**Battery vacuum lifter for glass, eight suction cups**

**Who needs it**
- Glazing contractors and hire firms, who order from a catalogue and set large panes with a site crane.
- The crew turns and tilts the pane by hand. Nobody should have to carry it.

**What it must do**
- Lift 800 kg, upright or flat, with all cups on a pane 1.6 m square.
- Lift 400 kg on a pane 1 m square.
- Swing a pane from flat to upright and lock it upright.
- Turn it full circle and lock it in portrait and landscape.
- Forgive a pane picked up 50 mm off centre.

**Safety**
- EN 13155, including its test at twice the load.
- One leak must not drop the rated pane.
- Loss of power must not release it.
- Warn by light and sound when the grip is short. The sound must work with a flat main battery.
- Release takes two deliberate actions.

**Limits**
- No more than 250 mm deep with the pane upright, to work behind scaffolding.
- No more than 90 kg complete.
- Hangs from one crane hook with a section up to 50 x 70 mm.
- Works an 8-hour shift with the pump running a quarter of the time.
- Charges from 100 to 240 V through an IEC 60320 C14 inlet.
- Building sites: dust, mud, light rain.

**Business**
- 300 a year.
- Works cost about €2,500.
- We are a sheet-metal and welding shop. Tooling money is €15,000 in all, and there are two welders.

---

**What the grip must carry**

The rated pane weighs 800 x 9.81 = 7.85 kN. With about 80 kg of lifter, the hook carries 8.6 kN. Flat, the cups pull straight. Upright, they hold only by friction, and this governs their size.

One leak must not drop the pane, so the cups form two independent circuits of four. I count on 60 kPa and a friction of 0.5 on clean, dry glass. A 400 mm cup seals on about 380 mm and pulls 6.8 kN. Four pull 27 kN, which gives 13.6 kN of friction, or 1.7 times the pane. A 300 mm cup sealing on 280 mm would give only 7.4 kN from four, less than the pane. With 500 mm cups, two side by side would fill a 1 m pane from edge to edge, with no gap between them.

**A cross that comes apart**

Two rows of four 400 mm cups need more than 1.6 m. A diagonal cross does not: its cups sit at radii of 325 and 742 mm, and span 1450 mm. Each arm has one red and one blue cup, arranged so that either circuit alone pulls evenly about the centre.

A fixed cross would overhang a 1 m pane. So the outer cups sit on 50 x 50 x 2 tubes that slide into 55 mm sockets. One cross bolt holds both the inner cup and the arm. Without the arms the cups span 860 mm.

With one circuit dead and the pane flat, an outer cup carries 1.96 kN. At the socket's mouth, 352 mm away, that is 690 N m and about 130 MPa in S355 tube.

**Sinking the hinge into the housing**

The tilt hinge could sit above the housing, about 160 mm from the glass. An unlatched upright pane would then pull toward flat with 7.85 x 0.16 = 1.26 kN m. I sink the hinge into a central well, 80 mm from the glass, which halves this to 0.63 kN m.

The arm therefore rises from the well at 45 degrees, runs over the cover and turns back toward the glass. It is 60 x 40 x 5 tube. In the upright position the hook's line passes 156 mm from its knee: 8.6 x 0.156 = 1.35 kN m, or about 140 MPa in the tube. An 8 mm plate in the knee's mitre keeps the walls from folding.

Battery, pump and tanks lie side by side round the well. Stacking the battery on the pump would put the cover about 207 mm from the glass, and the 40 mm arm over it would leave almost nothing of the 250 mm.

**Locks on two hand-moved axes**

*Tilt.* The arm turns on a 20 mm pin in dry bushes. Upright, the hook's line passes 77 mm from the hinge, so 0.66 kN m tries to open it. Two hooks catch a cross pin 87 mm from the hinge and share 7.6 kN. They are 8 mm 42CrMo4, quenched and tempered. A spring shuts them, and ramps let them snap in by themselves. At 90 degrees a heel under the arm meets two stops.

*Rotation.* A 60 mm spindle runs in two flanged bronze bushes in a hub. The flanges carry a flat pane at about 3 MPa. With grease at 0.15 friction, turning a flat pane takes 0.15 x 8.5 kN x 36 mm = 46 N m, or about 60 N at the edge of a 1.6 m pane. Turned bushes also suit the cost aim better than a bought slewing ring.

A sprung 12 mm bolt drops into one of eight holes, 84 mm from the axis. A pane 50 mm off centre puts 390 N m on the lock, so 4.7 kN on the bolt. Over the 10.5 mm from its guide to the middle of the floor plate, this bends it to about 290 MPa, which a hardened pin takes.

**Cups that seat together**

The lips stand 6 mm proud, and each cup rocks on a cross bolt with a little play, so all eight can find the glass. Stops hold the outer ones to about 4 degrees of rock.

The backing plates decide the weight. Eight solid steel discs of 340 x 10 mm would weigh 57 kg. Spoked aluminium 6061 keeps the total in reach. NBR is moulded round each plate's rim. That mould is where the tooling money goes.

**Vacuum that survives a dead battery**

One 12 V, 30 L/min pump feeds both circuits through non-return valves, each with its own reserve. A 0.73 L tank at 70 kPa, opened to four seated cups of 0.14 L each, would settle at 40 kPa. Two tubes of the frame are therefore welded airtight and add 0.63 L each. The result is 50 kPa at once, and the pump does the rest.

Two bought ball valves stand stem to stem on one hand lever. Solenoid valves would draw current and need a safe state, while a ball valve stays where it is. To release, the user pulls a sprung knob, then swings the lever 90 degrees.

Switches on the cups' side of the valves drive a green lamp, a red lamp and a sounder. A separate 9 V block works the sounder if the main supply fails.

**How 300 a year are made**

Press tools would not pay at six a week. Plates are laser-cut, housings folded, tubes sawn, and round parts turned. The steel is S355 in the welded parts that carry the pane, and DC01 for the housing. Welded parts are jigged, and bores that must line up are finished after welding. The arm and swivel are zinc-plated, and the frame is powder-coated. Pump, valves, couplings, gauges, charger, index bolt and battery are bought.

**Hoses, assembly and service**

Everything powered turns with the pane, so no hose or wire crosses either axis. Eight braided hoses run from self-closing couplings to the cups, so the outer ones unplug with their arms.

The ring of tubes and sockets is welded first, so the torch reaches all round the airtight ends. Floor plate and tray follow. After leak-testing and coating come wall fittings, valves, tanks, pump and batteries, then the cover with its instruments. The swivel drops in next and is held by a disc and four M8 screws. The extension arms and cups go on last. For service, raise the arm, undo eight screws, then lift and unplug the cover.

**Check against the brief**

- 800 kg: grip met on paper at 1.7 times on one circuit, upright and dry. It needs a friction of at least 0.30 at the 15-degree lean, so wet glass must be tested, and the friction found there must size the stronger grip.
- 400 kg on a 1 m pane: same factor on two cups; to be tested. Span met, 860 mm.
- All cups on 1.6 m: met, 1450 mm.
- One leak: two circuits; to be tested.
- Two-action release: met. Power loss: no valve moves, but how long the vacuum then holds is to be tested. Warning: to be tested.
- Flat to upright: flat is met with a centred pane. Upright is missed: the joint latches, but a latched pane hangs about 15 degrees out of plumb. The lift arm must be longer and hold the hook closer to the glass: 100 mm behind it and 1.1 m above its middle would leave about 5 degrees, which the crew must push plumb. The arm's knee, its mass and its room over the turning cups have to be worked out afresh.
- Full turn and its locks: met, every 45 degrees.
- 50 mm off centre: missed when flat. The heel stops the tilt one way only, so a pane that is heavy on the other side tips about 30 degrees toward upright. Tilt needs a hand-cranked, self-locking gear that holds at every angle; its room in the well has to be worked out. Upright, 50 mm to one side hangs the pane about 5 degrees askew (50 mm under a hook 550 mm up); the longer arm would halve that, and the crew must push out the rest. The index bolt holds on paper; cups, heel and stops are to be tested.
- Depth: met square to the pane, 218 mm, or 232 mm with the latch open. Missed while the pane hangs free, because its lean takes up more room than that behind scaffolding. The longer arm lessens this, but at 5 degrees a 1.6 m pane still takes up about 275 mm, so the crew must hold it plumb there. That takes 8.6 kN x 0.1 m / 1.9 m = 450 N at its lower edge; to be tested.
- Mass: open. It is about 80 kg as drawn, but 0.55 m more arm at 6.7 kg/m adds nearly 4 kg, and tilt gear, stronger grip and ears must share the 6 kg left.
- Hook: met, opening 60 x 85 mm.
- Shift: the pump uses 8 Ah and the small loads about 1 Ah, from 12 Ah; to be tested.
- Charging: met, by a 100 to 240 V charger behind a C14 inlet.
- Dust and rain: filters with water traps, and seals at the swivel; to be tested. The mains inlet still needs a sealing cap, the main switch a rubber boot, the valve lever's slot a wiper, and the gaps round the arm sockets seals.
- EN 13155: missed on paper, because on building sites it asks each circuit alone to hold twice the load, and one holds 1.7 times. At the worst tilt each must pull 2 x 7.85 x √(1 + 0.5²) / 0.5 = 35 kN, not 27. Larger cups alone would be 450 mm, with the outer ones at 792 mm, and span 1570 mm, too much for a 1.6 m pane 50 mm off centre; so the vacuum, and the warning with it, must go deeper too, worked out against mass, pump and battery. The rest is to be tested. One place may take a small set at twice the load: the cup brackets' ears are estimated to reach yield when one circuit carries everything. They need thicker plate, still to be sized. The lifting loop is 20 mm bar. Its crown, taken as a ring, sees 2 x 8.6 kN x 40 mm / π = 219 N m, or 280 MPa, at twice the load. In 16 mm bar it would see 2 x 8.6 kN x 38 mm / π = 208 N m, or about 520 MPa, well past yield.
- Cost: not costed. Folded sheet, bought valves and plain bushes serve it. Tooling: not costed. Both sums are due before release, against €2,500 and €15,000. Two welders: not shown to be enough for six a week; the weld hours per lifter have to be worked out.

Two weak points remain. The single hook point lies 148 mm behind the glass, so a latched pane leans about 15 degrees, glass down. And tilt has no damper: on a 1.6 m pane the 0.63 kN m means nearly 800 N at the edge. The crew must rest that edge on the ground before opening the latch, and guide the pane all the way. The tilt gear must take that load off them.

None of this is in the model that follows. Tilt gear, grip and ears hold up its release; so does the lift arm, as the pane must hang nearly upright.

design.py (build123d, millimetres) builds the pieces and their assembly, and ends with product, the parts list, where each made piece names the folder of its shop programs. Its other words: bodies: what moves as one, the first standing still; joins: how the copies of a body hold; joints: a tree, each at 0 in the pose drawn; after: joints that move first; holds_by: the pair that keeps a setting, or hand, or load; stops: copies that meet at the end of a range; springs: their two ends; cables: drawn only; order: each copy with the way it comes from, and how far; show: about six seconds of the product at work; stands: false if it is held, hung or bolted down; mounted: what a wall, door or bench holds; slack: loose by nature, but captive; carries: the load of its use; yearly: how many are made in a year; spec: the ratings, loads, sizes and flows of such a product; drives: what moves each axis; tools: tool points with their payload. Part 1 of 3:

FILE: design.py
"""Battery vacuum lifter for glass: eight pads, two vacuum circuits, 800 kg, turned and tilted by hand."""

import math

from build123d import *


# The lifter's own frame: z out from the glass as the pads' ribs lie on it, y toward the lifting loop, the rotation axis through the origin.
HANG_H = 724.7  # the rotation axis over the floor, as the lifter hangs on its hook with its lower pads just down
HANG = Pos(0, 0, HANG_H) * Rot(90, 0, 0)
LOW, HIGH = (Align.CENTER, Align.CENTER, Align.MIN), (Align.CENTER, Align.CENTER, Align.MAX)
CORNERS = UR, UL, LL, LR = (45, 135, 225, 315)  # the four arms
SIDES = RIGHT, TOP, LEFT, BOTTOM = (0, 90, 180, 270)  # the four short walls
HOSE_SIDE = {UR: -1, UL: 1, LL: 1, LR: -1}  # the side of each arm on which its hoses lie
CLEAR = {3: 3.4, 4: 4.5, 5: 5.5, 6: 6.6, 8: 9, 12: 12.5}  # clearance holes
PITCH = {3: 0.5, 4: 0.7, 5: 0.8, 6: 1, 8: 1.25, 12: 1.75}
G14, G14_PITCH, G14_CORE, G18, G18_PITCH = 13.157, 1.337, 11.8, 9.728, 0.907  # ISO 228 G1/4 and G1/8
M8_CORE = 6.8
RIVET_HOLE, CLINCH_HOLE = 4.2, 6.4

# Pads
PAD_D, PAD_BACK, PAD_INNER, PAD_OUTER = 400, 18, 325, 742
PAD_LIP, PAD_LIP_W, PAD_SKIRT_R, PAD_SKIRT_Z, PAD_RIM_R = 1.5, 5, 179, 12, 176
PAD_DISH = 6  # the free lip stands this far proud of the ribs, so all eight seal before the vacuum draws them flat
PAD_ROOF, PAD_RIBS, PAD_RIB_W = 2, (42, 84, 126, 160), 12  # the vacuum chamber, 0.14 L, and its gripping ribs
PAD_PEG_D, PAD_PEG_R, PAD_PEG_ANGLE, PAD_RECESS = 8, 188, 124, 1.5
PLATE_D, PLATE_T, PORT_Y, PORT_BOSS, PORT_BORE = 326, 10, 105, 18, 8
PLATE_RIM_D, PLATE_RIM_T = 340, 5  # the plate's rim runs on inside the rubber, which wraps it
PORT_COLLAR = 3  # rubber stands up in the port and seals on the barb's end, so the vacuum never reaches the bond
WINDOW_R, WINDOW_CORNER, SPOKE_W, WINDOW_APEX, WINDOW_ANGLE = 151, 9, 26, 46, 68
WINDOW_FLAT_Y, WINDOW_FLAT_W, WINDOW_SLOPE = 87, 62, 44
BRACKET_T, BRACKET_R, BRACKET_L, LOBE_R, PAD_SCREW_X, PAD_SCREW_Y = 6, 10, 98, 13, 31, 45
EAR_W, EAR_GAP, EAR_TOP = 28, 56, 73
PAD_SCREWS = [(i * PAD_SCREW_X, j * PAD_SCREW_Y) for i in (-1, 1) for j in (-1, 1)]
PAD_ROCK = 1.5  # degrees that an inner pad rocks before it nears the floor plate
HOSE_D = 11  # braided PVC, 6 mm bore
BOLT_D, BOLT_L, BOLT_AF, BOLT_HEAD, BOLT_CROSS, BOLT_CROSS_D = 12, 86, 19, 7, 73, 5

# Extension arms and frame
TRAY_Z, TRAY_T, TRAY_R = 29, 2, 2
FLOOR_Z = TRAY_Z + TRAY_T  # what the frame stands on
SOCKET, SOCKET_WALL, SOCKET_FROM, SOCKET_TO = 55, 2, 171, 390
SOCKET_NOSE, SOCKET_HOLE, SOCKET_HOLE_R = 12, 10, 380
SOCKET_GAP = 2  # between a socket and the walls round it
AXIS_Z = FLOOR_Z + SOCKET / 2  # middle of arms and pad bolts
SOCKET_TOP = AXIS_Z + SOCKET / 2
ARM, ARM_WALL, ARM_FROM, ARM_TO, ARM_STEP, ARM_RIVET_R = 50, 2, 218, 778, 100, 394.5
ARM_HOLES = (PAD_INNER, PAD_OUTER - 2 * ARM_STEP, PAD_OUTER - ARM_STEP)
ARM_SLEEVE_D, ARM_SLEEVE_HOLE = 18, 18.25  # as long as a socket is wide, so all eight pads have the same 1 mm of float
PAD_STOP_L, PAD_STOP_W, PAD_STOP_T = 44, 30, 8  # under the arm's tip; it lets the outer pad rock 4 degrees
PAD_STOP_DROP = ARM / 2 + PAD_STOP_T
PAD_SWING = round(math.degrees(math.asin((AXIS_Z - PAD_BACK - BRACKET_T) / math.hypot(PAD_STOP_L / 2, PAD_STOP_DROP)) - math.atan2(PAD_STOP_DROP, PAD_STOP_L / 2)), 1)
TUBE_W, TUBE_H, TUBE_WALL, TUBE_IN = 60, 50, 3, 143
TUBE_MID, TUBE_TOP = TUBE_IN + TUBE_W / 2, FLOOR_Z + TUBE_H
TUBE_HALF = TUBE_MID - SOCKET / math.sqrt(2)  # half its length, between the mitres
TUBE_HOLES = [(i * 50, j * 19) for i in (-1, 1) for j in (-1, 1)]  # M3 for board and charger, and the welder's vents
RESERVE_PORTS = RED_PORT, BLUE_PORT = (85, -13), (-120, 13)  # the right and the bottom tube are welded airtight, and add 0.6 L to each tank's 0.7
RESERVE_HOLE, BOSS_D, BOSS_H = 8, 18.5, 11
FLOOR_T, FLOOR_FLAT, FLOOR_DIAG, INDEX_R, INDEX_D, INDEX_N = 8, 160, 185, 84, 13, 8
LUG_W, LUG_L, LUG_T, LUG_HOLE, LUG_R, LUG_OUT = 36, 72, 6, 16, 344, 52

# Housing
WALL_FLAT, WALL_DIAG, LIP_FLAT, LIP_DIAG = 330, 302, 12, 22
COVER_TOP, COVER_T, COVER_R, COVER_INSET = 140, 1.5, 1.5, 3
COVER_Z = COVER_TOP - COVER_T
COVER_SCREW_R, COVER_SCREW_V = 290, 136
WELL_FLAT, WELL_DIAG, WELL_DEEP, WELL_RIVET_V, WELL_RIVET_Z = 141, 166, 60, 80, 114
WELL_CORNER_Z, WELL_TAB = SOCKET_TOP + SOCKET_GAP, 24
NOTCH_HALF, NOTCH_R, NOTCH_Z = 56, 284, 37  # room for the inner pads' screws
FILLER_W, FILLER_H, FILLER_Z, FILLER_RIVET_V, FILLER_RIVET_Z = 100, 45, SOCKET_TOP + SOCKET_GAP, 40, 115
COUPLING_V, COUPLING_Z, COUPLING_THREAD, COUPLING_OUT, COUPLING_IN = (80, 120), 113, 14, 53, 22
INLET_V, INLET_Z, INLET_CUT = -128, 112, (27.5, 20)  # IEC 60320 C14
SWITCH_V, SWITCH_Z, SWITCH_CUT = 57, 112, (19.2, 13)
HOLDER_V, HOLDER_W, HOLDER_OUT, HOLDER_T, HOLDER_Z, HOLDER_H = 98, 48, 33, 3, 42, 83
HOLDER_SCREWS, HOLDER_HOLES, HOLDER_HOLE_OUT = (62, 105), (55, 98), 23
PANEL_Y, METER_X, METER_CUT, METER_SCREW, LAMP_X, SOUNDER_X, SOUNDER_THREAD = 220, -67, (36, 24), 23, 20, 65, 28
GAUGE_X, GAUGE_Y, GAUGE_D, GAUGE_CASE, GAUGE_HOLE, GAUGE_DEEP = 69, -188, 66, 62, 63.5, 22  # EN 837-1, nominal size 63
SENSOR_X, SENSOR_Y, SENSOR_SCREW, SENSOR_SIZE = 70, -248, 18, (48, 26, 16)

# Suction and release valve
VALVE_Y, VALVE_SWING, VALVE_H, VALVE_PORT, VALVE_SQUARE = -282, 90, 26, 24, 7  # two ball valves, stem to stem
VALVE_W, VALVE_PILOT, VALVE_PILOT_H, VALVE_PILOT_PLAY = 36, 16, 3, 0.04
STEM_PLAY, STEM_GAP = 1, 1.2  # between each stem's shoulder and the lever, and between the two tips, so the lever floats in its yoke and bears on neither ball
VALVE_SCREWS, VALVE_BOLTS = [(-14, -12), (14, -12)], [(-13, 14), (13, 14)]
LEVER_Z, LEVER_T, LEVER_W, LEVER_L, LEVER_END = 62, 8, 20, 102, 28
VALVE_TOP = 2 * LEVER_Z + LEVER_T - FLOOR_Z
LEVER_SLOT = WALL_FLAT + VALVE_Y + LEVER_W / math.sqrt(2) + 0.05  # half its length; its ends stop the lever
SECTOR_Z, SECTOR_T, SECTOR_R, SECTOR_W, SECTOR_FOOT, SECTOR_SCREW_X, SECTOR_SCREW_Z = 57, 3, 118, 174, 33, 60, 42
DETENT_W, DETENT_L, KNOB_LIFT = 10, 14, 6
GUARD_Z, GUARD_T, GUARD_R, GUARD_Y, GUARD_W, GUARD_TOP, GUARD_BOLT_X, GUARD_BOLT_Z = 93, 5, 75, -299, 124, 131, 38, 119
VALVE_BRACKET_H, VALVE_BRACKET_BACK, LEVER_PLAY = VALVE_TOP - FLOOR_Z - 2 * VALVE_H, 20, 0.5  # the yoke between the two valves

# Under the cover
BATTERY, BATTERY_X = (98, 151, 95), -255  # 12 V 12 Ah block
TANK_W, TANK_H, TANK_WALL, TANK_L, TANK_X, TANK_LID_T, TANK_END_T = 80, 100, 2, 100, 205, 6, 3
TANK_ALL = TANK_LID_T + TANK_L + TANK_END_T
TANK_PORTS = TANK_IN, TANK_OUT = (18, 35), (-18, 24)  # from the lid's middle
STRAP_T, STRAP_W, STRAP_FOOT, STRAP_SCREW, STRAP_TAB, STRAP_PLAY = 2, 30, 24, 15, 18, 0.5
FOAM, FOAM_GAP = (STRAP_W - 2, 140, 3), 2  # a strip under each strap, squeezed by a third
PUMP_AT, PUMP_FEET = (15, 268), [(x, y) for x in (-55, 50) for y in (-22, 22)]
MANIFOLD_Y, MANIFOLD_SCREW, MANIFOLD_PORTS, MANIFOLD_TOP = (-216, -240), 50, (-40, -24, 0, 24, 40), 30
FUSE_AT, TRAY_STUDS, COVER_STUD = (-228, 132), [(-228, -126), (-224, -146)], (-262, -104)
CELL, ALARM_AT, ALARM_FLOOR = (48.5, 26.5, 17.5), (-105, 228), 8  # IEC 6LR61, the 9 V block of the power-failure alarm
ALARM_FEET = [(-18, 0), (18, 0)]
BOARD, BOARD_T, BOARD_LIFT = (116, 54), 1.6, 10
VH, XH = (3.96, 7, 11.2, 16.5), (2.5, 4.1, 7.1, 9.8)  # JST plugs: pitch, width, height of the socket, height with its plug
SOCKETS = {  # place on the board, kind and poles; only sockets that do the same job take the same plug
    "battery": ((-25.5, -19), VH, 2), "charger": ((-38, -19), VH, 3), "main switch": ((-34, 19), VH, 4), "pump": ((-13, 19), VH, 5),
    "red switch": ((-12, -20), XH, 3), "blue switch": ((0, -20), XH, 3), "red warning": ((15, -20), XH, 4), "blue warning": ((30, -20), XH, 4),
    "panel": ((16, 20), XH, 8), "alarm battery": ((38, 20), XH, 2),
}

# Swivel
GLIDE_T, GLIDE_W, GLIDE_Y, GLIDE_SCREW_X, GLIDE_PLAY = 5, 18, -108, 34, 0.5  # steadies the tail of the bracket
BASE_Z, BASE_T, BASE_W, BASE_FROM, BASE_TO = FLOOR_Z + GLIDE_T + GLIDE_PLAY, 8, 86, -118, 72
BASE_TOP = BASE_Z + BASE_T
SPINDLE_HEAD, SPINDLE_HEAD_T, KEY_R, KEY_SINK = 58, 3, 14, 21
SPINDLE_D, SPINDLE_PCD, SPINDLE_TAP, COLLAR_T = 60, 40, 16, 3
PILOT_D, PILOT_L, PILOT_PLAY, KEY_HOLE = 16, 4, 0.04, 8.4  # the disc sits on a pilot, and the tip of the key screw keeps it from turning
BUSH_OD, BUSH_L, BUSH_FLANGE, BUSH_FLANGE_T, BUSH_PRESS = 66, 6, 85, 3, 0.08
RUNNING_PLAY, END_PLAY = 0.2, 0.15  # the flanges bear at 2 mrad and the bores only at 6, so the flanges take the pane's moment
HUB_D, HUB_FLANGE, HUB_Z, HUB_TOP = 94, 110, 16.5, BASE_Z - COLLAR_T - BUSH_FLANGE_T
DISC_T, DISC_TOP = 8, HUB_Z - BUSH_FLANGE_T - END_PLAY
SPINDLE_L = BASE_TOP + SPINDLE_HEAD_T - DISC_TOP
GREASE_D, GREASE_Z, GREASE_GROOVE, NIPPLE_TAP = 4, (HUB_Z + HUB_TOP) / 2 - DISC_TOP, 0.8, 8  # grease comes out between the bushes
SEAL_CORD = 3.55  # an O-ring round each flange keeps grease in and rain out
CHEEK_T, CHEEK_TOP = 6, 104
HINGE_Z, HINGE_D, HINGE_L, HINGE_PLAY = 80, 20, 106, 0.04
GROOVE_X = BASE_W / 2 + CHEEK_T + 0.5
CIRCLIPS = {20: (19, 1.3, 1.2, 2.6, 4), 16: (15.2, 1.1, 1, 2.2, 3.7)}  # DIN 471: the groove's diameter and width; the ring's thickness, back and lugs
CATCH_Y, CATCH_Z, CATCH_D = 87, 72, 16
INDEX_NUT_H, INDEX_LIFT = 10, 9
STOP_T, STOP_FROM, STOP_TO, STOP_TOP = 20, 36, 68, 100
HEEL_T, HEEL_FACE, HEEL_L, HEEL_RELIEF, HEEL_EAR = 15, 4, 32, 4, 10  # the stop at 90 degrees, welded along the whole sleeve
HEEL_STOP_T, HEEL_STOP_NOSE, HEEL_STOP_TO = 12, 22, 64  # one inside each cheek

# Lift arm and latch
BEAM_W, BEAM_H, BEAM_WALL, BEAM_Z, BEAM_END = 60, 40, 5, 192, 405
FOOT_ANGLE, FOOT_FROM, FOOT_VENT_W, FOOT_VENT_L = 45, 4, 20, 27
FOOT_L = (BEAM_Z - HINGE_Z) / math.sin(math.radians(FOOT_ANGLE))
KNEE_Y = FOOT_L * math.cos(math.radians(FOOT_ANGLE))
KNEE_T, KNEE_DRAIN_AT = 8, 10  # a plate in the knee's mitre, flush under the weld
KNEE_SETBACK = KNEE_T / 2 / math.cos(math.radians(FOOT_ANGLE / 2))  # foot and beam end this far short of the knee
HEAD_ANGLE, HEAD_L = 60, 74  # it ends above the couplings, so even a straight hose turns through under it
HEAD_PLUG_T, HEAD_DRAIN = 3, 12
SLEEVE_D, SLEEVE_L, SLEEVE_BORE = 36, 82, 23
LOOP_BAR = 20
LOOP_Z, LOOP_FROM, LOOP_TOP, LOOP_SLOPE = 130, 424, 568, 8  # it lies along the hook's pull on a flat pane, and within 8 degrees of it on an upright one
HEAD_MITRE = 90 - HEAD_ANGLE - LOOP_SLOPE  # the head is cut off along the loop
LOOP_R = (BEAM_W + LOOP_BAR) / 2
LOOP_LEG = round((LOOP_TOP - LOOP_BAR / 2 - LOOP_FROM) / math.cos(math.radians(LOOP_SLOPE)) - LOOP_R)
PIVOT_S, ANCHOR_S = 120, 54  # the latch's pivot and the spring's anchor, along the arm's foot
SPACER_D, SPACER_L, SPACER_HOLE, TIE_D, TIE_TAP = 18, 67, 18.25, 12, 15
HOOK_T, HOOK_BOSS, HOOK_BACK, HOOK_NOSE, TIE_AT = 8, 20, 30, 8, (12, -37)  # the hooks' outline
HOOK_TAPER, HOOK_ROUND = 5, 22  # the backs taper and are rounded off, so the open hooks clear the well at every angle of the frame
LATCH_L, LATCH_W, LATCH_ANGLE, LATCH_SWING = 180, 22, 5, 11
LATCH_PLAY = 1  # between hook and catch pin, with the arm on its stop
LATCH_STOP_S, LATCH_STOP_D, LATCH_STOP_L = 70, 10, 16
LATCH_REST_L = 24  # the pin under the foot on which the shut latch rests, so its ramps meet the catch pin
SPRING_D, SPRING_WIRE, SPRING_COILS, SPRING_FREE = 9, 1.1, 22, 38


def polar(length, degrees):
    return Vector(length * math.cos(math.radians(degrees)), length * math.sin(math.radians(degrees)))


PIVOT_Y, PIVOT_Z, _ = polar(PIVOT_S, FOOT_ANGLE) + (0, HINGE_Z)
ANCHOR_Y, ANCHOR_Z, _ = polar(ANCHOR_S, FOOT_ANGLE) + (0, HINGE_Z)
GRIP_Y, GRIP_Z, _ = polar(LATCH_L, LATCH_ANGLE) + (PIVOT_Y, PIVOT_Z)
TIE_Y, TIE_Z = PIVOT_Y + TIE_AT[0], PIVOT_Z + TIE_AT[1]
LATCH_STOP_Y, LATCH_STOP_Z, _ = polar(LATCH_STOP_S, LATCH_ANGLE + LATCH_SWING) + polar((LATCH_W + LATCH_STOP_D) / 2, LATCH_ANGLE + LATCH_SWING + 90) + (PIVOT_Y, PIVOT_Z)
LATCH_REST_S = PIVOT_S + Vector(TIE_AT).dot(polar(1, FOOT_ANGLE)) - (TIE_D + LATCH_STOP_D) / 2
SPRING_FROM, SPRING_TO = Vector(BEAM_W / 2 + 16, ANCHOR_Y, ANCHOR_Z), Vector(SPACER_L / 2 + HOOK_T + 9, TIE_Y, TIE_Z)
SPRING_EYE = 3  # from the middle of a screw to the spring's end
SPRING_L = round((SPRING_TO - SPRING_FROM).length - 2 * SPRING_EYE, 1)
STRAP_SCREWS = [(x, s * (half + STRAP_SCREW)) for x, half in ((BATTERY_X, BATTERY[1] / 2), (TANK_X + TANK_ALL / 2, TANK_W)) for s in (-1, 1)]
PUMP_SCREWS = [(PUMP_AT[0] + x, PUMP_AT[1] + y) for x, y in PUMP_FEET]
FLOOR_SCREWS = [(s * MANIFOLD_SCREW, y) for y in MANIFOLD_Y for s in (-1, 1)] + [(x, VALVE_Y + y) for x, y in VALVE_SCREWS] + PUMP_SCREWS + [FUSE_AT] + [(ALARM_AT[0] + x, ALARM_AT[1] + y) for x, y in ALARM_FEET]


def aim(at, z, x=None):
    """A place whose z axis points along z."""
    return Location(Plane(origin=at, x_dir=x, z_dir=z))


def on_wall(angle, out, along, z):
    """A place on an upright wall that faces the given angle: z outward, x along the wall, y away from the glass."""
    return Rot(0, 0, angle) * aim((out, along, z), (1, 0, 0), (0, 1, 0))


def across(x, y, z):
    """The place of a flat piece that stands across x, drawn in y and z."""
    return aim((x, y, z), (1, 0, 0), (0, 1, 0))


def octagon(flat, diag):
    """Corners of an octagon, by the distances of its upright and its diagonal sides."""
    half = diag * math.sqrt(2) - flat
    return [Vector(flat, s * half).rotate(Axis.Z, a) for a in SIDES for s in (-1, 1)]


def folded(middle, t, r):
    """Section of sheet t thick, folded with inside radius r along a line through its middle."""
    points = [Vector(*p) for p in middle]
    ways = [(b - a).normalized() for a, b in zip(points, points[1:])]
    normals = [Vector(-w.Y, w.X) for w in ways]
    mitres = [normals[0], *((a + b) / (1 + a.dot(b)) for a, b in zip(normals, normals[1:])), normals[-1]]
    with BuildSketch() as section:
        left, right = ([p + m * s * t / 2 for p, m in zip(points, mitres)] for s in (1, -1))
        Polygon(*right, *left[::-1], align=None)
        for k in range(1, len(points) - 1):
            inside, outside = (left, right) if ways[k - 1].cross(ways[k]).Z > 0 else (right, left)
            fillet(section.vertices().sort_by_distance(inside[k])[0], r)
            fillet(section.vertices().sort_by_distance(outside[k])[0], r + t)
    return section.sketch


def tube_corner(wall):
    """The lift arm is hot-finished tube to EN 10210; the thinner tubes are cold-formed, to EN 10219."""
    return (1.5 if wall == BEAM_WALL else 2) * wall


def box_section(w, h, wall):
    with BuildSketch() as section:
        RectangleRounded(w, h, tube_corner(wall))
        RectangleRounded(w - 2 * wall, h - 2 * wall, tube_corner(wall) - wall, mode=Mode.SUBTRACT)
    return section.sketch


def tube_profile(d, bore, long):
    r, b, h = d / 2, bore / 2, long / 2
    return (b + 0.5, -h), (r - 0.5, -h), (r, 0.5 - h), (r, h - 0.5), (r - 0.5, h), (b + 0.5, h), (b, h - 0.5), (b, 0.5 - h)


def mitred_tube(w, h, wall, start, end, start_mitre=0, end_mitre=0):
    """Hollow section along x, w along y and h along z; a mitre moves its cut along x as y grows."""
    with BuildPart() as tube:
        extrude(Plane.YZ.offset(start - w) * box_section(w, h, wall), end - start + 2 * w, dir=(1, 0, 0))
        split(bisect_by=Plane((start, 0, 0), z_dir=polar(1, -start_mitre)))
        split(bisect_by=Plane((end, 0, 0), z_dir=-polar(1, -end_mitre)))
    return tube.part


def turned(*profile):
    """A body of revolution about z, from its half section (radius, z)."""
    with BuildPart() as body:
        with BuildSketch(Plane.XZ):
            Polygon(*profile, align=None)
        revolve(axis=Axis.Z)
    return body.part


def hexagon(af, z0, z1):
    """A hexagon with its corners turned off at 30 degrees."""
    face, r = 0.48 * af, 0.6 * af
    drop = min((r - face) * math.tan(math.radians(30)), 0.3 * (z1 - z0))
    with BuildPart() as body:
        with BuildSketch(Plane.XY.offset(z0)):
            RegularPolygon(af / 2, 6, major_radius=False)
        extrude(amount=z1 - z0)
        add(turned((0, z0), (face, z0), (r, z0 + drop), (r, z1 - drop), (face, z1), (0, z1)), mode=Mode.INTERSECT)
    return body.part


# ---------------------------------------------------------------- pads


def pad_windows():
    """The six openings between the spokes of a pad plate."""
    with BuildSketch() as side:
        apex = Vector(WINDOW_APEX, SPOKE_W / 2)
        Polygon(apex, apex + (PAD_D, 0), apex + polar(PAD_D, WINDOW_ANGLE), align=None)
        Circle(WINDOW_R, mode=Mode.INTERSECT)
        fillet(side.vertices(), WINDOW_CORNER)
        mirror(about=Plane.YZ)
        mirror(about=Plane.XZ)
    with BuildSketch() as windows:
        foot = Vector(WINDOW_FLAT_W / 2, WINDOW_FLAT_Y)
        far = foot + polar(PAD_D / 2, WINDOW_SLOPE)
        Polygon(foot, far, (-far.X, far.Y), (-foot.X, foot.Y), align=None)
        Circle(WINDOW_R, mode=Mode.INTERSECT)
        fillet(windows.vertices(), WINDOW_CORNER)
        mirror(about=Plane.XZ)
        with Locations((0, PORT_Y - PORT_BOSS)):
            SlotCenterToCenter(2 * PORT_BOSS, 2 * PORT_BOSS, rotation=90, mode=Mode.SUBTRACT)  # the boss of the hose port
        fillet([v for v in windows.vertices() if abs(v.Y - WINDOW_FLAT_Y) < 0.01 and abs(v.X) < PORT_BOSS + 0.1], 6)
        add(side.sketch)
    return windows.sketch


def make_pad_plate(screw=8, port=G14):
    with BuildPart() as plate:
        with BuildSketch(Plane.XY.offset(PAD_BACK - PLATE_T)):
            Circle(PLATE_RIM_D / 2)
            add(pad_windows(), mode=Mode.SUBTRACT)
        extrude(amount=PLATE_T)
        with BuildSketch(Plane.XY.offset(PAD_BACK)):
            Circle(PLATE_RIM_D / 2)
            Circle(PLATE_D / 2, mode=Mode.SUBTRACT)
        extrude(amount=PLATE_RIM_T - PLATE_T, mode=Mode.SUBTRACT)
        with Locations(*PAD_SCREWS):
            Hole(screw / 2)
        with Locations((0, PORT_Y)):
            Hole(port / 2)
    return plate.part


def make_pad_rubber():
    rim, seat = PAD_D / 2, PAD_BACK - PLATE_T
    with BuildPart() as rubber:
        with BuildSketch(Plane.XZ) as section:
            Polygon((0, PAD_ROOF), (PAD_RIM_R - 4, PAD_ROOF), (rim - PAD_LIP_W, -PAD_DISH), (rim, -PAD_DISH), (rim, PAD_LIP - PAD_DISH), (PAD_SKIRT_R, PAD_SKIRT_Z), (PAD_RIM_R, PAD_BACK),
                    (PLATE_D / 2, PAD_BACK), (PLATE_D / 2, seat + PLATE_RIM_T), (PLATE_RIM_D / 2, seat + PLATE_RIM_T), (PLATE_RIM_D / 2, seat), (0, seat), align=None)
            fillet([v for v in section.vertices() if v.X in (PAD_SKIRT_R, PAD_RIM_R)], 3)
        revolve(axis=Axis.Z)
        extrude(Plane.XY.offset(seat) * pad_windows(), PLATE_T - PAD_RECESS, dir=(0, 0, 1))
        with BuildSketch(Plane.XY.offset(PAD_ROOF)):  # ribs, with six channels to the port
            for r in PAD_RIBS[::-1]:
                Circle(r + PAD_RIB_W / 2)
                Circle(r - PAD_RIB_W / 2, mode=Mode.SUBTRACT)
            with PolarLocations(0, 3, 90):
                Rectangle(PAD_D, PORT_BORE, mode=Mode.SUBTRACT)
        extrude(amount=-PAD_ROOF)
        with Locations((0, 0, PAD_BACK)), PolarLocations(PAD_PEG_R, 2, PAD_PEG_ANGLE):
            Cone(PAD_PEG_D / 2 + 0.5, PAD_PEG_D / 2, PAD_BACK, align=HIGH)
        with Locations((0, PORT_Y, seat)):
            Cylinder(G14_CORE / 2, PORT_COLLAR, align=LOW)
            Hole(PORT_BORE / 2)
    return rubber.part


def make_pad_bracket():
    mid, ear, root = BRACKET_T / 2, (EAR_GAP + BRACKET_T) / 2, EAR_GAP / 2 - BRACKET_R - 1
    with BuildPart() as bracket:
        with BuildSketch() as base:
            with BuildLine():
                end, tip, slot = BRACKET_L / 2, PAD_SCREW_Y + LOBE_R, PAD_SCREW_X - LOBE_R
                flank = Vector(PAD_SCREW_X, PAD_SCREW_Y) + polar(LOBE_R, 15)
                Polyline((0, root), (slot, root), (slot, PAD_SCREW_Y))
                ThreePointArc((slot, PAD_SCREW_Y), (PAD_SCREW_X, tip), flank)
                Polyline(flank, (end, flank.Y - (end - flank.X) / math.tan(math.radians(15))), (end, 0), (0, 0), (0, root))
            make_face()
            fillet(base.vertices().sort_by_distance((slot, root))[0], 2)
            mirror(about=Plane.YZ)
            mirror(about=Plane.XZ)
            with Locations(*PAD_SCREWS):
                Circle(CLEAR[8] / 2, mode=Mode.SUBTRACT)
        extrude(amount=BRACKET_T)
        top = EAR_TOP - PAD_BACK
        extrude(Plane.YZ * folded([(-ear, top), (-ear, mid), (ear, mid), (ear, top)], BRACKET_T, BRACKET_R), EAR_W / 2, both=True)
        fillet(bracket.edges().filter_by(Axis.Y).group_by(Axis.Z)[-1], 3)
        with Locations(aim((0, 0, AXIS_Z - PAD_BACK), (0, 1, 0))):
            Hole(CLEAR[12] / 2)
    return bracket.part


def make_pad_bolt():
    r = BOLT_D / 2
    with BuildPart() as bolt:
        with BuildSketch():
            RegularPolygon(BOLT_AF / 2, 6, major_radius=False)
        extrude(amount=BOLT_HEAD)
        add(turned((0, 0), (BOLT_AF / 2 + 2, 0), (BOLT_AF / 2 + 2, BOLT_HEAD - 1.5), (BOLT_AF / 2 - 0.5, BOLT_HEAD), (0, BOLT_HEAD)), mode=Mode.INTERSECT)
        add(turned((0, -BOLT_L), (r - 1.5, -BOLT_L), (r, 1.5 - BOLT_L), (r, 0), (0, 0)))
        with Locations(aim((0, 0, -BOLT_CROSS), (0, 1, 0))):
            Hole(BOLT_CROSS_D / 2)
    return bolt.part


# ---------------------------------------------------------------- arms and frame


def make_extension_arm():
    with BuildPart() as arm:
        add(mitred_tube(ARM, ARM, ARM_WALL, 0, ARM_TO - ARM_FROM))
        with Locations(*[aim((r - ARM_FROM, 0, 0), (0, 1, 0)) for r in ARM_HOLES]):
            Hole(CLEAR[12] / 2)
        with Locations(aim((PAD_OUTER - ARM_FROM, 0, 0), (0, 1, 0))):
            Hole(ARM_SLEEVE_HOLE / 2)
        with Locations((ARM_RIVET_R - ARM_FROM, 0, ARM / 2)):
            Hole(RIVET_HOLE / 2, 2 * ARM_WALL)  # the rivet that stops the arm in its socket
    return arm.part


def make_arm_sleeve():
    with BuildPart() as sleeve:
        add(turned(*tube_profile(ARM_SLEEVE_D, CLEAR[12], SOCKET)))
    return sleeve.part


def make_pad_stop():
    with BuildPart() as stop:
        with BuildSketch():
            RectangleRounded(PAD_STOP_L, PAD_STOP_W, 2)
        extrude(amount=PAD_STOP_T)
    return stop.part


def make_socket():
    length = SOCKET_TO - SOCKET_FROM
    with BuildPart() as socket:
        add(mitred_tube(SOCKET, SOCKET, SOCKET_WALL, 0, length))
        with Locations((length, -SOCKET / 2), (length, SOCKET / 2)):
            Box(SOCKET_NOSE * math.sqrt(2), SOCKET_NOSE * math.sqrt(2), 2 * SOCKET, rotation=(0, 0, 45), mode=Mode.SUBTRACT)
        with Locations((SOCKET_HOLE_R - SOCKET_FROM, 0, SOCKET / 2)):
            Hole(SOCKET_HOLE / 2, 2 * SOCKET_WALL)
        with Locations(aim((PAD_INNER - SOCKET_FROM, 0, 0), (0, 1, 0))):
            Hole(CLEAR[12] / 2)
    return socket.part


def frame_tube(d, *holes):
    with BuildPart() as tube:
        add(mitred_tube(TUBE_W, TUBE_H, TUBE_WALL, -TUBE_HALF, TUBE_HALF, -45, 45))
        with Locations(*[(x, y, TUBE_H / 2) for x, y in holes]):
            Hole(d / 2, 2 * TUBE_WALL)
    return tube.part


def make_frame_tube():
    return frame_tube(3, *TUBE_HOLES)


def make_red_reserve_tube():
    return frame_tube(RESERVE_HOLE, RED_PORT)


def make_blue_reserve_tube():
    return frame_tube(RESERVE_HOLE, BLUE_PORT)


def make_floor_plate():
    with BuildPart() as plate:
        with BuildSketch():
            Polygon(*octagon(FLOOR_FLAT, FLOOR_DIAG), align=None)
            Circle(HUB_D / 2 + 0.2, mode=Mode.SUBTRACT)
        extrude(amount=FLOOR_T)
        with PolarLocations(INDEX_R, INDEX_N):
            Hole(INDEX_D / 2)
    return plate.part


def make_hub():
    r, bore, high, step = HUB_D / 2, BUSH_OD / 2, HUB_TOP - HUB_Z, FLOOR_Z - FLOOR_T - HUB_Z
    with BuildPart() as hub:
        add(turned((bore + 0.5, 0), (HUB_FLANGE / 2, 0), (HUB_FLANGE / 2, step), (r, step), (r, high - 0.5), (r - 0.5, high), (bore + 0.5, high), (bore, high - 0.5), (bore, 0.5)))
    return hub.part


def make_lug():
    with BuildPart() as lug:
        with BuildSketch() as outline:
            Rectangle(LUG_L, LUG_W, align=(Align.MIN, Align.CENTER))
            fillet(outline.vertices().group_by(Axis.X)[-1], 4)
            Circle(LUG_W / 2)
            Circle(LUG_HOLE / 2, mode=Mode.SUBTRACT)
        extrude(amount=LUG_T)
    return lug.part


# ---------------------------------------------------------------- housing


def tray_wall(out, other, lip):
    """One wall of the tray, facing +x, with its two folds and its mitred lip."""
    half, slope, fold = other * math.sqrt(2) - out, math.tan(math.radians(22.5)), TRAY_R + TRAY_T
    low, high, middle = TRAY_Z + TRAY_T / 2, COVER_Z - TRAY_T / 2, out - TRAY_T / 2
    short = half - fold * slope - 1  # the folds end in a relief
    with BuildPart() as wall:
        extrude(Plane.XZ * folded([(out - 2 * fold, low), (middle, low), (middle, high), (out - lip, high)], TRAY_T, TRAY_R), short, both=True)
        with Locations((middle, 0, (low + high) / 2)):
            Box(TRAY_T, 2 * (half - TRAY_T * slope - 0.2), COVER_Z - TRAY_Z - 2 * fold)
        with BuildSketch(Plane.XY.offset(COVER_Z)):
            Polygon((out - fold, short), (out - lip, short), (out - lip, short - (lip - fold) * slope), align=None)
            mirror(about=Plane.XZ)
        extrude(amount=-TRAY_T, mode=Mode.SUBTRACT)
    return wall.part


def make_tray():
    fold, cut = TRAY_R + TRAY_T, 3 * TRAY_T
    with BuildPart() as tray:
        with BuildSketch(Plane.XY.offset(TRAY_Z)):
            Polygon(*octagon(WALL_FLAT - fold, WALL_DIAG - fold), align=None)
            Polygon(*octagon(FLOOR_FLAT + 0.3, FLOOR_DIAG + 0.3), align=None, mode=Mode.SUBTRACT)
            with Locations(*FLOOR_SCREWS, *[(x, VALVE_Y + y) for x, y in VALVE_BOLTS]):
                Circle(CLEAR[4] / 2, mode=Mode.SUBTRACT)
            with Locations(*STRAP_SCREWS):
                Circle(CLINCH_HOLE / 2, mode=Mode.SUBTRACT)
        extrude(amount=TRAY_T)
        with PolarLocations(0, 4):
            add(tray_wall(WALL_FLAT, WALL_DIAG, LIP_FLAT))
        with PolarLocations(0, 4, UR):
            add(tray_wall(WALL_DIAG, WALL_FLAT, LIP_DIAG))
            with Locations((WALL_DIAG, 0, NOTCH_Z)):  # the socket's slot, and the notch under it
                Box(2 * LIP_DIAG + 2, SOCKET + 2 * SOCKET_GAP, COVER_TOP, align=LOW, mode=Mode.SUBTRACT)
                Box(2 * (WALL_DIAG - NOTCH_R), 2 * NOTCH_HALF, NOTCH_Z, align=HIGH, mode=Mode.SUBTRACT)
            with Locations(*[(COVER_SCREW_R, s * COVER_SCREW_V, COVER_Z) for s in (-1, 1)]):
                Cylinder(CLINCH_HOLE / 2, cut, mode=Mode.SUBTRACT)
        holes = [(a, WALL_DIAG, HOSE_SIDE[a] * v, COUPLING_Z, COUPLING_THREAD + 0.5) for a in CORNERS for v in COUPLING_V]
        holes += [(a, WALL_DIAG, s * FILLER_RIVET_V, FILLER_RIVET_Z, RIVET_HOLE) for a in CORNERS for s in (-1, 1)]
        holes += [(LR, WALL_DIAG, HOLDER_V, z, CLEAR[6]) for z in HOLDER_SCREWS]
        holes += [(BOTTOM, WALL_FLAT, s * GUARD_BOLT_X, GUARD_BOLT_Z, CLEAR[8]) for s in (-1, 1)]
        holes += [(BOTTOM, WALL_FLAT, s * SECTOR_SCREW_X, SECTOR_SCREW_Z, CLEAR[6]) for s in (-1, 1)]
        for *place, d in holes:
            with Locations(on_wall(*place)):
                Cylinder(d / 2, cut, mode=Mode.SUBTRACT)
        with Locations(on_wall(LL, WALL_DIAG, INLET_V, INLET_Z)):
            Box(*INLET_CUT, cut, mode=Mode.SUBTRACT)
        with Locations(on_wall(TOP, WALL_FLAT, SWITCH_V, SWITCH_Z)):
            Box(*SWITCH_CUT, cut, mode=Mode.SUBTRACT)
        with Locations(on_wall(BOTTOM, WALL_FLAT, 0, LEVER_Z + LEVER_T / 2)):
            Box(2 * LEVER_SLOT, LEVER_T + 2, cut, mode=Mode.SUBTRACT)
    return tray.part


def make_filler_plate():
    with BuildPart() as plate:
        with BuildSketch():
            with Locations((0, FILLER_Z + FILLER_H / 2 - FILLER_RIVET_Z)):
                RectangleRounded(FILLER_W, FILLER_H, 2)
            with GridLocations(2 * FILLER_RIVET_V, 0, 2, 1):
                Circle(RIVET_HOLE / 2, mode=Mode.SUBTRACT)
        extrude(amount=TRAY_T)
    return plate.part


def make_cover():
    fold, mid, wall = COVER_R + COVER_T, -COVER_T / 2, WELL_FLAT + COVER_T / 2
    half = WELL_DIAG * math.sqrt(2) - WELL_FLAT - fold - 0.5
    crop = half - WELL_FLAT + WELL_DEEP + 2  # the flanges' corners would meet in the blank
    with BuildPart() as cover:
        with BuildSketch():
            Polygon(*octagon(WALL_FLAT - COVER_INSET, WALL_DIAG - COVER_INSET), align=None)
            Polygon(*octagon(WELL_FLAT + fold, WELL_DIAG), align=None, mode=Mode.SUBTRACT)
            with PolarLocations(COVER_SCREW_R, 4, UR), GridLocations(0, 2 * COVER_SCREW_V, 1, 2):
                Circle(CLEAR[6] / 2, mode=Mode.SUBTRACT)  # wide for M5: the nuts sit in twice-folded lips
            with Locations((0, GAUGE_Y)), GridLocations(2 * GAUGE_X, 0, 2, 1):
                Circle(GAUGE_HOLE / 2, mode=Mode.SUBTRACT)
            with Locations(*[Pos(s * SENSOR_X, SENSOR_Y) * Rot(0, 0, -45 * s) for s in (-1, 1)]), GridLocations(2 * SENSOR_SCREW, 0, 2, 1):
                Circle(CLEAR[4] / 2, mode=Mode.SUBTRACT)
            with Locations((METER_X, PANEL_Y)):
                Rectangle(*METER_CUT, mode=Mode.SUBTRACT)
                with GridLocations(2 * METER_SCREW, 0, 2, 1):
                    Circle(CLEAR[3] / 2, mode=Mode.SUBTRACT)
            with Locations((-LAMP_X, PANEL_Y), (LAMP_X, PANEL_Y)):
                Circle(CLEAR[12] / 2, mode=Mode.SUBTRACT)
            with Locations((SOUNDER_X, PANEL_Y)):
                Circle(SOUNDER_THREAD / 2 + 0.3, mode=Mode.SUBTRACT)
        extrude(amount=-COVER_T)
        with BuildPart(mode=Mode.PRIVATE) as flange:
            extrude(Plane.XZ * folded([(wall + 2 * fold, mid), (wall, mid), (wall, -WELL_DEEP)], COVER_T, COVER_R), half, both=True)
            chamfer(flange.edges().filter_by(Axis.X).group_by(Axis.Z)[0], crop)
            with Locations(*[on_wall(RIGHT, wall, s * WELL_RIVET_V, WELL_RIVET_Z - COVER_TOP) for s in (-1, 1)]):
                Hole(RIVET_HOLE / 2)
        with PolarLocations(0, 4):
            add(flange.part)
    return cover.part


def make_well_corner():
    """Closes a diagonal of the well; its tabs lie behind the cover's flanges."""
    back = WELL_FLAT + 1.5 * COVER_T
    half = (WELL_DIAG + COVER_T / 2) * math.sqrt(2) - back
    with BuildPart() as corner:
        extrude(folded([(back, half - WELL_TAB), (back, half), (half, back), (half - WELL_TAB, back)], COVER_T, COVER_R), COVER_Z - COVER_R - WELL_CORNER_Z, dir=(0, 0, 1))
        with Locations(on_wall(RIGHT, back, WELL_RIVET_V, WELL_RIVET_Z - WELL_CORNER_Z), on_wall(TOP, back, -WELL_RIVET_V, WELL_RIVET_Z - WELL_CORNER_Z)):
            Cylinder(RIVET_HOLE / 2, 2 * COVER_T, mode=Mode.SUBTRACT)
    return corner.part


def make_holder():
    """The channel on the lower right wall, which takes a guide handle."""
    side, mid = (HOLDER_W - HOLDER_T) / 2, HOLDER_T / 2
    with BuildPart() as holder:
        extrude(Plane.XZ * folded([(-side, HOLDER_OUT), (-side, mid), (side, mid), (side, HOLDER_OUT)], HOLDER_T, HOLDER_T), HOLDER_H, dir=(0, 1, 0))
        fillet(holder.edges().filter_by(Axis.X).group_by(Axis.Z)[-1], 2)
        with Locations(*[(0, z - HOLDER_Z, 0) for z in HOLDER_SCREWS]):
            Hole(CLEAR[6] / 2)
        with Locations(*[aim((0, z - HOLDER_Z, HOLDER_HOLE_OUT), (1, 0, 0)) for z in HOLDER_HOLES]):
            Hole(CLEAR[6] / 2)
    return holder.part


# ---------------------------------------------------------------- valve and straps


def make_sector():
    """Drawn about the valve's axis; the knob's pin drops into its two holes."""
    wall = -WALL_FLAT - VALVE_Y - SECTOR_T / 2
    with BuildPart() as sector:
        extrude(Plane.YZ * folded([(wall, SECTOR_FOOT - SECTOR_Z), (wall, SECTOR_T / 2), (-SECTOR_R - 1, SECTOR_T / 2)], SECTOR_T, SECTOR_T), SECTOR_W / 2, both=True)
        Cylinder(SECTOR_R, 2 * SECTOR_Z, mode=Mode.INTERSECT)
        fillet([e for e in sector.edges().filter_by(Axis.Z) if abs(e.length - SECTOR_T) < 0.01 and abs(e.center().X) > SECTOR_W / 2 - 0.1], 12)
        with BuildSketch():
            with PolarLocations(LEVER_L, 2, BOTTOM - VALVE_SWING / 2, 2 * VALVE_SWING):
                SlotOverall(DETENT_L, DETENT_W)
        extrude(amount=SECTOR_T, mode=Mode.SUBTRACT)
        with Locations(*[aim((s * SECTOR_SCREW_X, wall, SECTOR_SCREW_Z - SECTOR_Z), (0, 1, 0)) for s in (-1, 1)]):
            Hole(CLEAR[6] / 2)
    return sector.part


def make_guard():
    wall = -WALL_FLAT - GUARD_Y - GUARD_T / 2
    with BuildPart() as guard:
        extrude(Plane.YZ * folded([(wall, GUARD_TOP - GUARD_Z), (wall, GUARD_T / 2), (-GUARD_R - 1, GUARD_T / 2)], GUARD_T, GUARD_T), GUARD_W / 2, both=True)
        Cylinder(GUARD_R, 2 * GUARD_Z, mode=Mode.INTERSECT)
        fillet(guard.edges().filter_by(Axis.Y).group_by(Axis.Z)[-1], 8)
        with Locations(*[aim((s * GUARD_BOLT_X, wall, GUARD_BOLT_Z - GUARD_Z), (0, 1, 0)) for s in (-1, 1)]):
            Hole(CLEAR[8] / 2)
    return guard.part


def make_valve_lever():
    with BuildPart() as lever:
        with BuildSketch():
            with Locations((LEVER_L / 2, 0)):
                SlotCenterToCenter(LEVER_L, LEVER_W)
            with Locations((LEVER_L, 0)):
                Circle(LEVER_END / 2)
                Circle(16 / 2, mode=Mode.SUBTRACT)  # M16 x 1.5 for the knob
            Rectangle(VALVE_SQUARE + 0.1, VALVE_SQUARE + 0.1, mode=Mode.SUBTRACT)  # takes both valves' stems
        extrude(amount=LEVER_T)
    return lever.part


def make_valve_bracket():
    """A yoke round the lever's eye. Both valves sit in its one bore, so their stems are in line."""
    with BuildPart() as bracket:
        with Locations((0, -VALVE_W / 2)):
            Box(VALVE_W, VALVE_W / 2 + VALVE_BRACKET_BACK, VALVE_BRACKET_H, align=(Align.CENTER, Align.MIN, Align.MIN))
        with Locations((0, LEVER_W / 2 + LEVER_PLAY, VALVE_BRACKET_H / 2)):
            Box(VALVE_W, VALVE_W, LEVER_T + 2 * LEVER_PLAY, align=(Align.CENTER, Align.MAX, Align.CENTER), mode=Mode.SUBTRACT)
        Hole(VALVE_PILOT / 2)
        with Locations(*VALVE_BOLTS):
            Hole(4 / 2)
    return bracket.part


def strap(wide, long, high):
    """A hat over a block, with a tab down each of its other two sides."""
    t = STRAP_T
    leg, foot, top, tab = (long + t) / 2 + STRAP_PLAY, long / 2 + STRAP_FOOT, high + FOAM_GAP + t / 2, (wide + t) / 2 + STRAP_PLAY
    with BuildPart() as hat:
        extrude(Plane.YZ * folded([(-foot, t / 2), (-leg, t / 2), (-leg, top), (leg, top), (leg, t / 2), (foot, t / 2)], t, t / 2), STRAP_W / 2, both=True)
        extrude(Plane.XZ * folded([(-tab, top - STRAP_TAB), (-tab, top), (tab, top), (tab, top - STRAP_TAB)], t, t / 2), STRAP_W / 3, both=True)
        with GridLocations(0, long + 2 * STRAP_SCREW, 1, 2):
            Hole(CLEAR[5] / 2)
    return hat.part


def make_battery_strap():
    return strap(*BATTERY)


def make_tank_strap():
    return strap(TANK_ALL, 2 * TANK_W, TANK_H)


def make_tank_shell():
    return mitred_tube(TANK_W, TANK_H, TANK_WALL, 0, TANK_L)


def tank_plate(t, ports=()):
    with BuildPart() as plate:
        with BuildSketch():
            RectangleRounded(TANK_W - TANK_WALL, TANK_H - TANK_WALL, 1.5 * TANK_WALL)  # leaves a corner for the weld
            for port in ports:
                with Locations(port):
                    Circle(G14 / 2, mode=Mode.SUBTRACT)
        extrude(amount=t)
    return plate.part


def make_tank_lid():
    return tank_plate(TANK_LID_T, TANK_PORTS)


def make_tank_end():
    return tank_plate(TANK_END_T)


def make_relay_board():
    with BuildPart() as board:
        with BuildSketch():
            RectangleRounded(*BOARD, 3)
            with Locations(*TUBE_HOLES):
                Circle(3.2 / 2, mode=Mode.SUBTRACT)
        extrude(amount=BOARD_T)
    return board.part


# ---------------------------------------------------------------- swivel


def make_swivel_base():
    with BuildPart() as base:
        with BuildSketch():
            with Locations((0, BASE_FROM)):
                Rectangle(BASE_W, BASE_TO - BASE_FROM, align=(Align.CENTER, Align.MIN))
            Circle(SPINDLE_HEAD / 2 + 0.25, mode=Mode.SUBTRACT)
            with Locations((0, -INDEX_R)):
                Circle(20.5 / 2, mode=Mode.SUBTRACT)
        extrude(amount=BASE_T)
        with Locations((0, GLIDE_Y)), GridLocations(2 * GLIDE_SCREW_X, 0, 2, 1):
            Hole(CLEAR[4] / 2)
    return base.part


def make_cheek():
    """Drawn about the tilt axis."""
    low, top, end = BASE_Z - HINGE_Z, CHEEK_TOP - HINGE_Z, CATCH_Y + 21
    with BuildPart() as cheek:
        with BuildSketch() as outline:
            Polygon((BASE_FROM, low), (end - 10, low), (end, low + 14), (end, 6), (end - 34, top), (-top, top), (BASE_FROM, low + 22), align=None)
            fillet(outline.vertices().filter_by_position(Axis.Y, low + 1, top), 10)
        extrude(amount=CHEEK_T)
        Hole(HINGE_D / 2)
        with Locations((CATCH_Y, CATCH_Z - HINGE_Z)):
            Hole(CATCH_D / 2)
    return cheek.part


def make_spindle():
    """From the face that the disc lies on. Its collar is the upper thrust face; its head is welded into the base."""
    r, pilot, head, top = (SPINDLE_D - RUNNING_PLAY) / 2, (PILOT_D - PILOT_PLAY) / 2, SPINDLE_HEAD / 2, BASE_Z - DISC_TOP
    with BuildPart() as spindle:
        add(turned((0, -PILOT_L), (pilot - 0.5, -PILOT_L), (pilot, 0.5 - PILOT_L), (pilot, 0), (r - 1, 0), (r, 1), (r, top - COLLAR_T), (HUB_D / 2, top - COLLAR_T), (HUB_D / 2, top),
                   (head, top), (head, SPINDLE_L - 0.5), (head - 0.5, SPINDLE_L), (0, SPINDLE_L)))
        with Locations(*[polar(SPINDLE_PCD / 2, a) for a in CORNERS], (0, -KEY_R)):
            Cylinder(8 / 2, SPINDLE_TAP, align=LOW, mode=Mode.SUBTRACT)
            Cylinder(M8_CORE / 2, SPINDLE_TAP + 4, align=LOW, mode=Mode.SUBTRACT)
        with Locations((0, -KEY_R, SPINDLE_L)):
            CounterSinkHole(CLEAR[8] / 2, KEY_SINK / 2, SPINDLE_L - SPINDLE_TAP, counter_sink_angle=90)
        with Locations((0, 0, -PILOT_L)):  # the grease way
            Cylinder(6 / 2, NIPPLE_TAP, align=LOW, mode=Mode.SUBTRACT)
            Cylinder(5 / 2, PILOT_L + GREASE_Z + GREASE_D, align=LOW, mode=Mode.SUBTRACT)
        with Locations(aim((0, 0, GREASE_Z), (1, 0, 0))):
            Cylinder(GREASE_D / 2, SPINDLE_D, align=LOW, mode=Mode.SUBTRACT)
    return spindle.part


def make_swivel_bush():
    r, bore = (BUSH_OD + BUSH_PRESS) / 2, SPINDLE_D / 2
    with BuildPart() as bush:
        add(turned((bore, -BUSH_L), (r - 0.5, -BUSH_L), (r, 1 - BUSH_L), (r, 0), (BUSH_FLANGE / 2, 0), (BUSH_FLANGE / 2, BUSH_FLANGE_T), (bore + 0.8, BUSH_FLANGE_T), (bore, BUSH_FLANGE_T - 0.8)))
        with Locations((0, 0, BUSH_FLANGE_T)), PolarLocations(0, 2, 0, 180):
            Box(HUB_D, GREASE_D, GREASE_GROOVE, align=HIGH, mode=Mode.SUBTRACT)
    return bush.part


def make_retaining_disc():
    r, bore = HUB_D / 2, PILOT_D / 2
    with BuildPart() as disc:
        add(turned((bore + 0.5, 0), (r, 0), (r, DISC_T - 1), (r - 1, DISC_T), (bore, DISC_T), (bore, 0.5)))
        with Locations((0, 0, DISC_T)), PolarLocations(SPINDLE_PCD / 2, 4, 45):
            CounterSinkHole(CLEAR[8] / 2, 18 / 2, counter_sink_angle=90)
        with Locations((0, KEY_R)):
            Hole(KEY_HOLE / 2)
    return disc.part


def make_glide_pad():
    with BuildPart() as pad:
        with BuildSketch():
            RectangleRounded(BASE_W - 2, GLIDE_W, 4)
        extrude(amount=GLIDE_T)
        with Locations((0, 0, GLIDE_T)), GridLocations(2 * GLIDE_SCREW_X, 0, 2, 1):
            CounterSinkHole(CLEAR[4] / 2, 10.5 / 2, counter_sink_angle=90)
    return pad.part

def make_tilt_stop():
    """Drawn about the tilt axis: the latched arm lies on its slope."""
    low, top, under = BASE_TOP - HINGE_Z, STOP_TOP - HINGE_Z, BEAM_H / 2 / math.cos(math.radians(FOOT_ANGLE))
    with BuildPart() as stop:
        with BuildSketch():
            Polygon((STOP_FROM, low), (STOP_TO, low), (STOP_TO, top), (top + under, top), (STOP_FROM, STOP_FROM - under), align=None)
        extrude(amount=STOP_T)
    return stop.part


def make_heel_stop():
    """Drawn about the tilt axis: at 90 degrees an ear of the heel comes up under its nose."""
    low, top = BASE_TOP - HINGE_Z, CHEEK_TOP - HINGE_Z
    with BuildPart() as stop:
        with BuildSketch() as outline:
            Polygon((STOP_FROM, low), (HEEL_STOP_TO, low), (HEEL_STOP_TO, top), (HEEL_STOP_NOSE, top), (HEEL_STOP_NOSE, HEEL_FACE), (STOP_FROM, HEEL_FACE), align=None)
            fillet(outline.vertices().sort_by_distance((STOP_FROM, HEEL_FACE))[0], 3)
        extrude(amount=HEEL_STOP_T)
    return stop.part


def pin_profile(d, long):
    return (0, -long / 2), (d / 2 - 0.8, -long / 2), (d / 2, 0.8 - long / 2), (d / 2, long / 2 - 0.8), (d / 2 - 0.8, long / 2), (0, long / 2)


def grooved_pin(d):
    """Goes through both cheeks, with a circlip outside each."""
    groove, wide, *_ = CIRCLIPS[d]
    with BuildPart() as pin:
        add(turned(*pin_profile(d - HINGE_PLAY, HINGE_L)))
        with BuildSketch(Plane.XZ):
            with Locations(*[(groove / 2, s * (GROOVE_X + wide / 2)) for s in (-1, 1)]):
                Rectangle(2, wide, align=(Align.MIN, Align.CENTER))
        revolve(axis=Axis.Z, mode=Mode.SUBTRACT)
    return pin.part


def make_catch_pin():
    return grooved_pin(CATCH_D)


def make_hinge_pin():
    return grooved_pin(HINGE_D)


# ---------------------------------------------------------------- lift arm and latch


def make_arm_foot():
    """Along x from the tilt axis; +y is its back."""
    with BuildPart() as foot:
        add(mitred_tube(BEAM_H, BEAM_W, BEAM_WALL, FOOT_FROM, FOOT_L - KNEE_SETBACK, 0, FOOT_ANGLE / 2))
        Hole(SLEEVE_D / 2)
        with BuildSketch(Plane.XZ):
            SlotOverall(2 * FOOT_VENT_L, FOOT_VENT_W)  # drains the plating bath
        extrude(amount=-BEAM_H, mode=Mode.SUBTRACT)
        with Locations((PIVOT_S, 0)):
            Hole(SPACER_HOLE / 2)
        with Locations((ANCHOR_S, 0, BEAM_W / 2)):
            Hole(5 / 2, 2 * BEAM_WALL)
        with Locations(aim((LATCH_REST_S, -BEAM_H / 2, 0), (0, -1, 0))):
            Hole(LATCH_STOP_D / 2, 2 * BEAM_WALL)
    return foot.part


def make_knee_plate():
    """Butt-welded between foot and beam, it keeps the tubes' walls from folding at the mitre; +x is the arm's back."""
    with BuildPart() as plate:
        with BuildSketch():
            RectangleRounded(round(BEAM_H / math.cos(math.radians(FOOT_ANGLE / 2))), BEAM_W, tube_corner(BEAM_WALL))
            with Locations((KNEE_DRAIN_AT, 0)):
                Circle(HEAD_DRAIN / 2, mode=Mode.SUBTRACT)  # drains the plating bath
        extrude(amount=KNEE_T)
    return plate.part


def make_arm_beam():
    with BuildPart() as beam:
        add(mitred_tube(BEAM_H, BEAM_W, BEAM_WALL, KNEE_SETBACK, BEAM_END - KNEE_Y, -FOOT_ANGLE / 2, HEAD_ANGLE / 2))
        with Locations((LATCH_STOP_Y - KNEE_Y, LATCH_STOP_Z - BEAM_Z, BEAM_W / 2)):
            Hole(LATCH_STOP_D / 2, 2 * BEAM_WALL)
    return beam.part


def make_latch_stop():
    with BuildPart() as pin:
        add(turned(*pin_profile(LATCH_STOP_D, LATCH_STOP_L)))
    return pin.part


def make_latch_rest():
    with BuildPart() as pin:
        add(turned(*pin_profile(LATCH_STOP_D, LATCH_REST_L)))
    return pin.part


def make_arm_head():
    return mitred_tube(BEAM_H, BEAM_W, BEAM_WALL, 0, HEAD_L, -HEAD_ANGLE / 2, HEAD_MITRE)


def make_head_plug():
    """Closes and stiffens the head's end, between the loop's legs."""
    with BuildPart() as plug:
        with BuildSketch():
            RectangleRounded(round((BEAM_H - BEAM_WALL) / math.cos(math.radians(HEAD_MITRE))), BEAM_W - BEAM_WALL, BEAM_WALL)  # leaves a corner for the weld
            Circle(HEAD_DRAIN / 2, mode=Mode.SUBTRACT)
        extrude(amount=HEAD_PLUG_T)
    return plug.part


def make_lifting_loop():
    with BuildPart() as loop:
        with BuildLine():
            Line((-LOOP_R, 0), (-LOOP_R, LOOP_LEG))
            ThreePointArc((-LOOP_R, LOOP_LEG), (0, LOOP_LEG + LOOP_R), (LOOP_R, LOOP_LEG))
            Line((LOOP_R, LOOP_LEG), (LOOP_R, 0))
        with BuildSketch(Plane((-LOOP_R, 0, 0), z_dir=(0, 1, 0))):
            Circle(LOOP_BAR / 2)
        sweep()
        chamfer(loop.edges().filter_by(GeomType.CIRCLE).group_by(Axis.Y)[0], 1)
    return loop.part


def make_hinge_sleeve():
    with BuildPart() as sleeve:
        add(turned(*tube_profile(SLEEVE_D, SLEEVE_BORE, SLEEVE_L)))
    return sleeve.part


def make_heel():
    """Along the sleeve, drawn from the tilt axis; between its ears it passes over the spindle's head."""
    half, root = SLEEVE_L / 2, SLEEVE_D / 2
    with BuildPart() as heel:
        with BuildSketch():
            Polygon((0, root), (half, root), (half, HEEL_L), (half - HEEL_EAR, HEEL_L), (half - HEEL_EAR - HEEL_RELIEF, HEEL_L - HEEL_RELIEF), (0, HEEL_L - HEEL_RELIEF), align=None)
            mirror(about=Plane.YZ)
        extrude(amount=HEEL_T)
    return heel.part


def hook_outline():
    """Drawn about the latch's pivot. The nose lies under the catch pin; its ramp lets the latch shut by itself."""
    pin, r = Vector(CATCH_Y - PIVOT_Y, CATCH_Z - PIVOT_Z), CATCH_D / 2
    seat, throat = pin.Y - r - LATCH_PLAY, pin.X + r + LATCH_PLAY
    corner = (pin.X + HOOK_BACK - HOOK_TAPER, seat - 15)
    with BuildSketch() as hook:
        Polygon((-HOOK_BOSS + 2, 0), (throat, pin.Y + 22), (throat, seat), (pin.X - HOOK_NOSE, seat), (pin.X - HOOK_NOSE, seat - 5), (pin.X + r, seat - 19), corner, (pin.X + HOOK_BACK, -45), (HOOK_BOSS - 2, 0), align=None)
        fillet(hook.vertices().sort_by_distance((throat, seat))[0], r - 1)
        fillet(hook.vertices().sort_by_distance(corner)[0], HOOK_ROUND)
        Circle(HOOK_BOSS)
    return hook.sketch


def make_latch_hook():
    with BuildPart() as hook:
        extrude(hook_outline(), HOOK_T, dir=(0, 0, 1))
        Hole(CLEAR[12] / 2)
        with Locations(TIE_AT):
            Hole(CLEAR[6] / 2)
    return hook.part


def make_latch_lever():
    with BuildPart() as lever:
        with BuildSketch():
            add(hook_outline())
            with Locations(polar(LATCH_L / 2, LATCH_ANGLE)):
                SlotCenterToCenter(LATCH_L, LATCH_W, rotation=LATCH_ANGLE)
        extrude(amount=HOOK_T)
        Hole(CLEAR[12] / 2)
        with Locations(TIE_AT):
            Hole(CLEAR[6] / 2)
        with Locations(polar(LATCH_L, LATCH_ANGLE)):
            Hole(8 / 2)
    return lever.part


def make_latch_spacer():
    with BuildPart() as spacer:
        add(turned(*tube_profile(SPACER_D, CLEAR[12], SPACER_L)))
    return spacer.part


def make_latch_tie():
    with BuildPart() as tie:
        add(turned(*pin_profile(TIE_D, SPACER_L)))
        with Locations(aim((0, 0, SPACER_L / 2), (0, 0, 1)), aim((0, 0, -SPACER_L / 2), (0, 0, -1))):
            Cylinder(6 / 2, TIE_TAP, align=HIGH, mode=Mode.SUBTRACT)
            Cylinder(5 / 2, TIE_TAP + 3, align=HIGH, mode=Mode.SUBTRACT)
    return tie.part


def make_latch_spring():
    with BuildPart() as spring:
        Cylinder(SPRING_D / 2, SPRING_L, align=LOW)
        Hole(SPRING_D / 2 - SPRING_WIRE)
    return spring.part
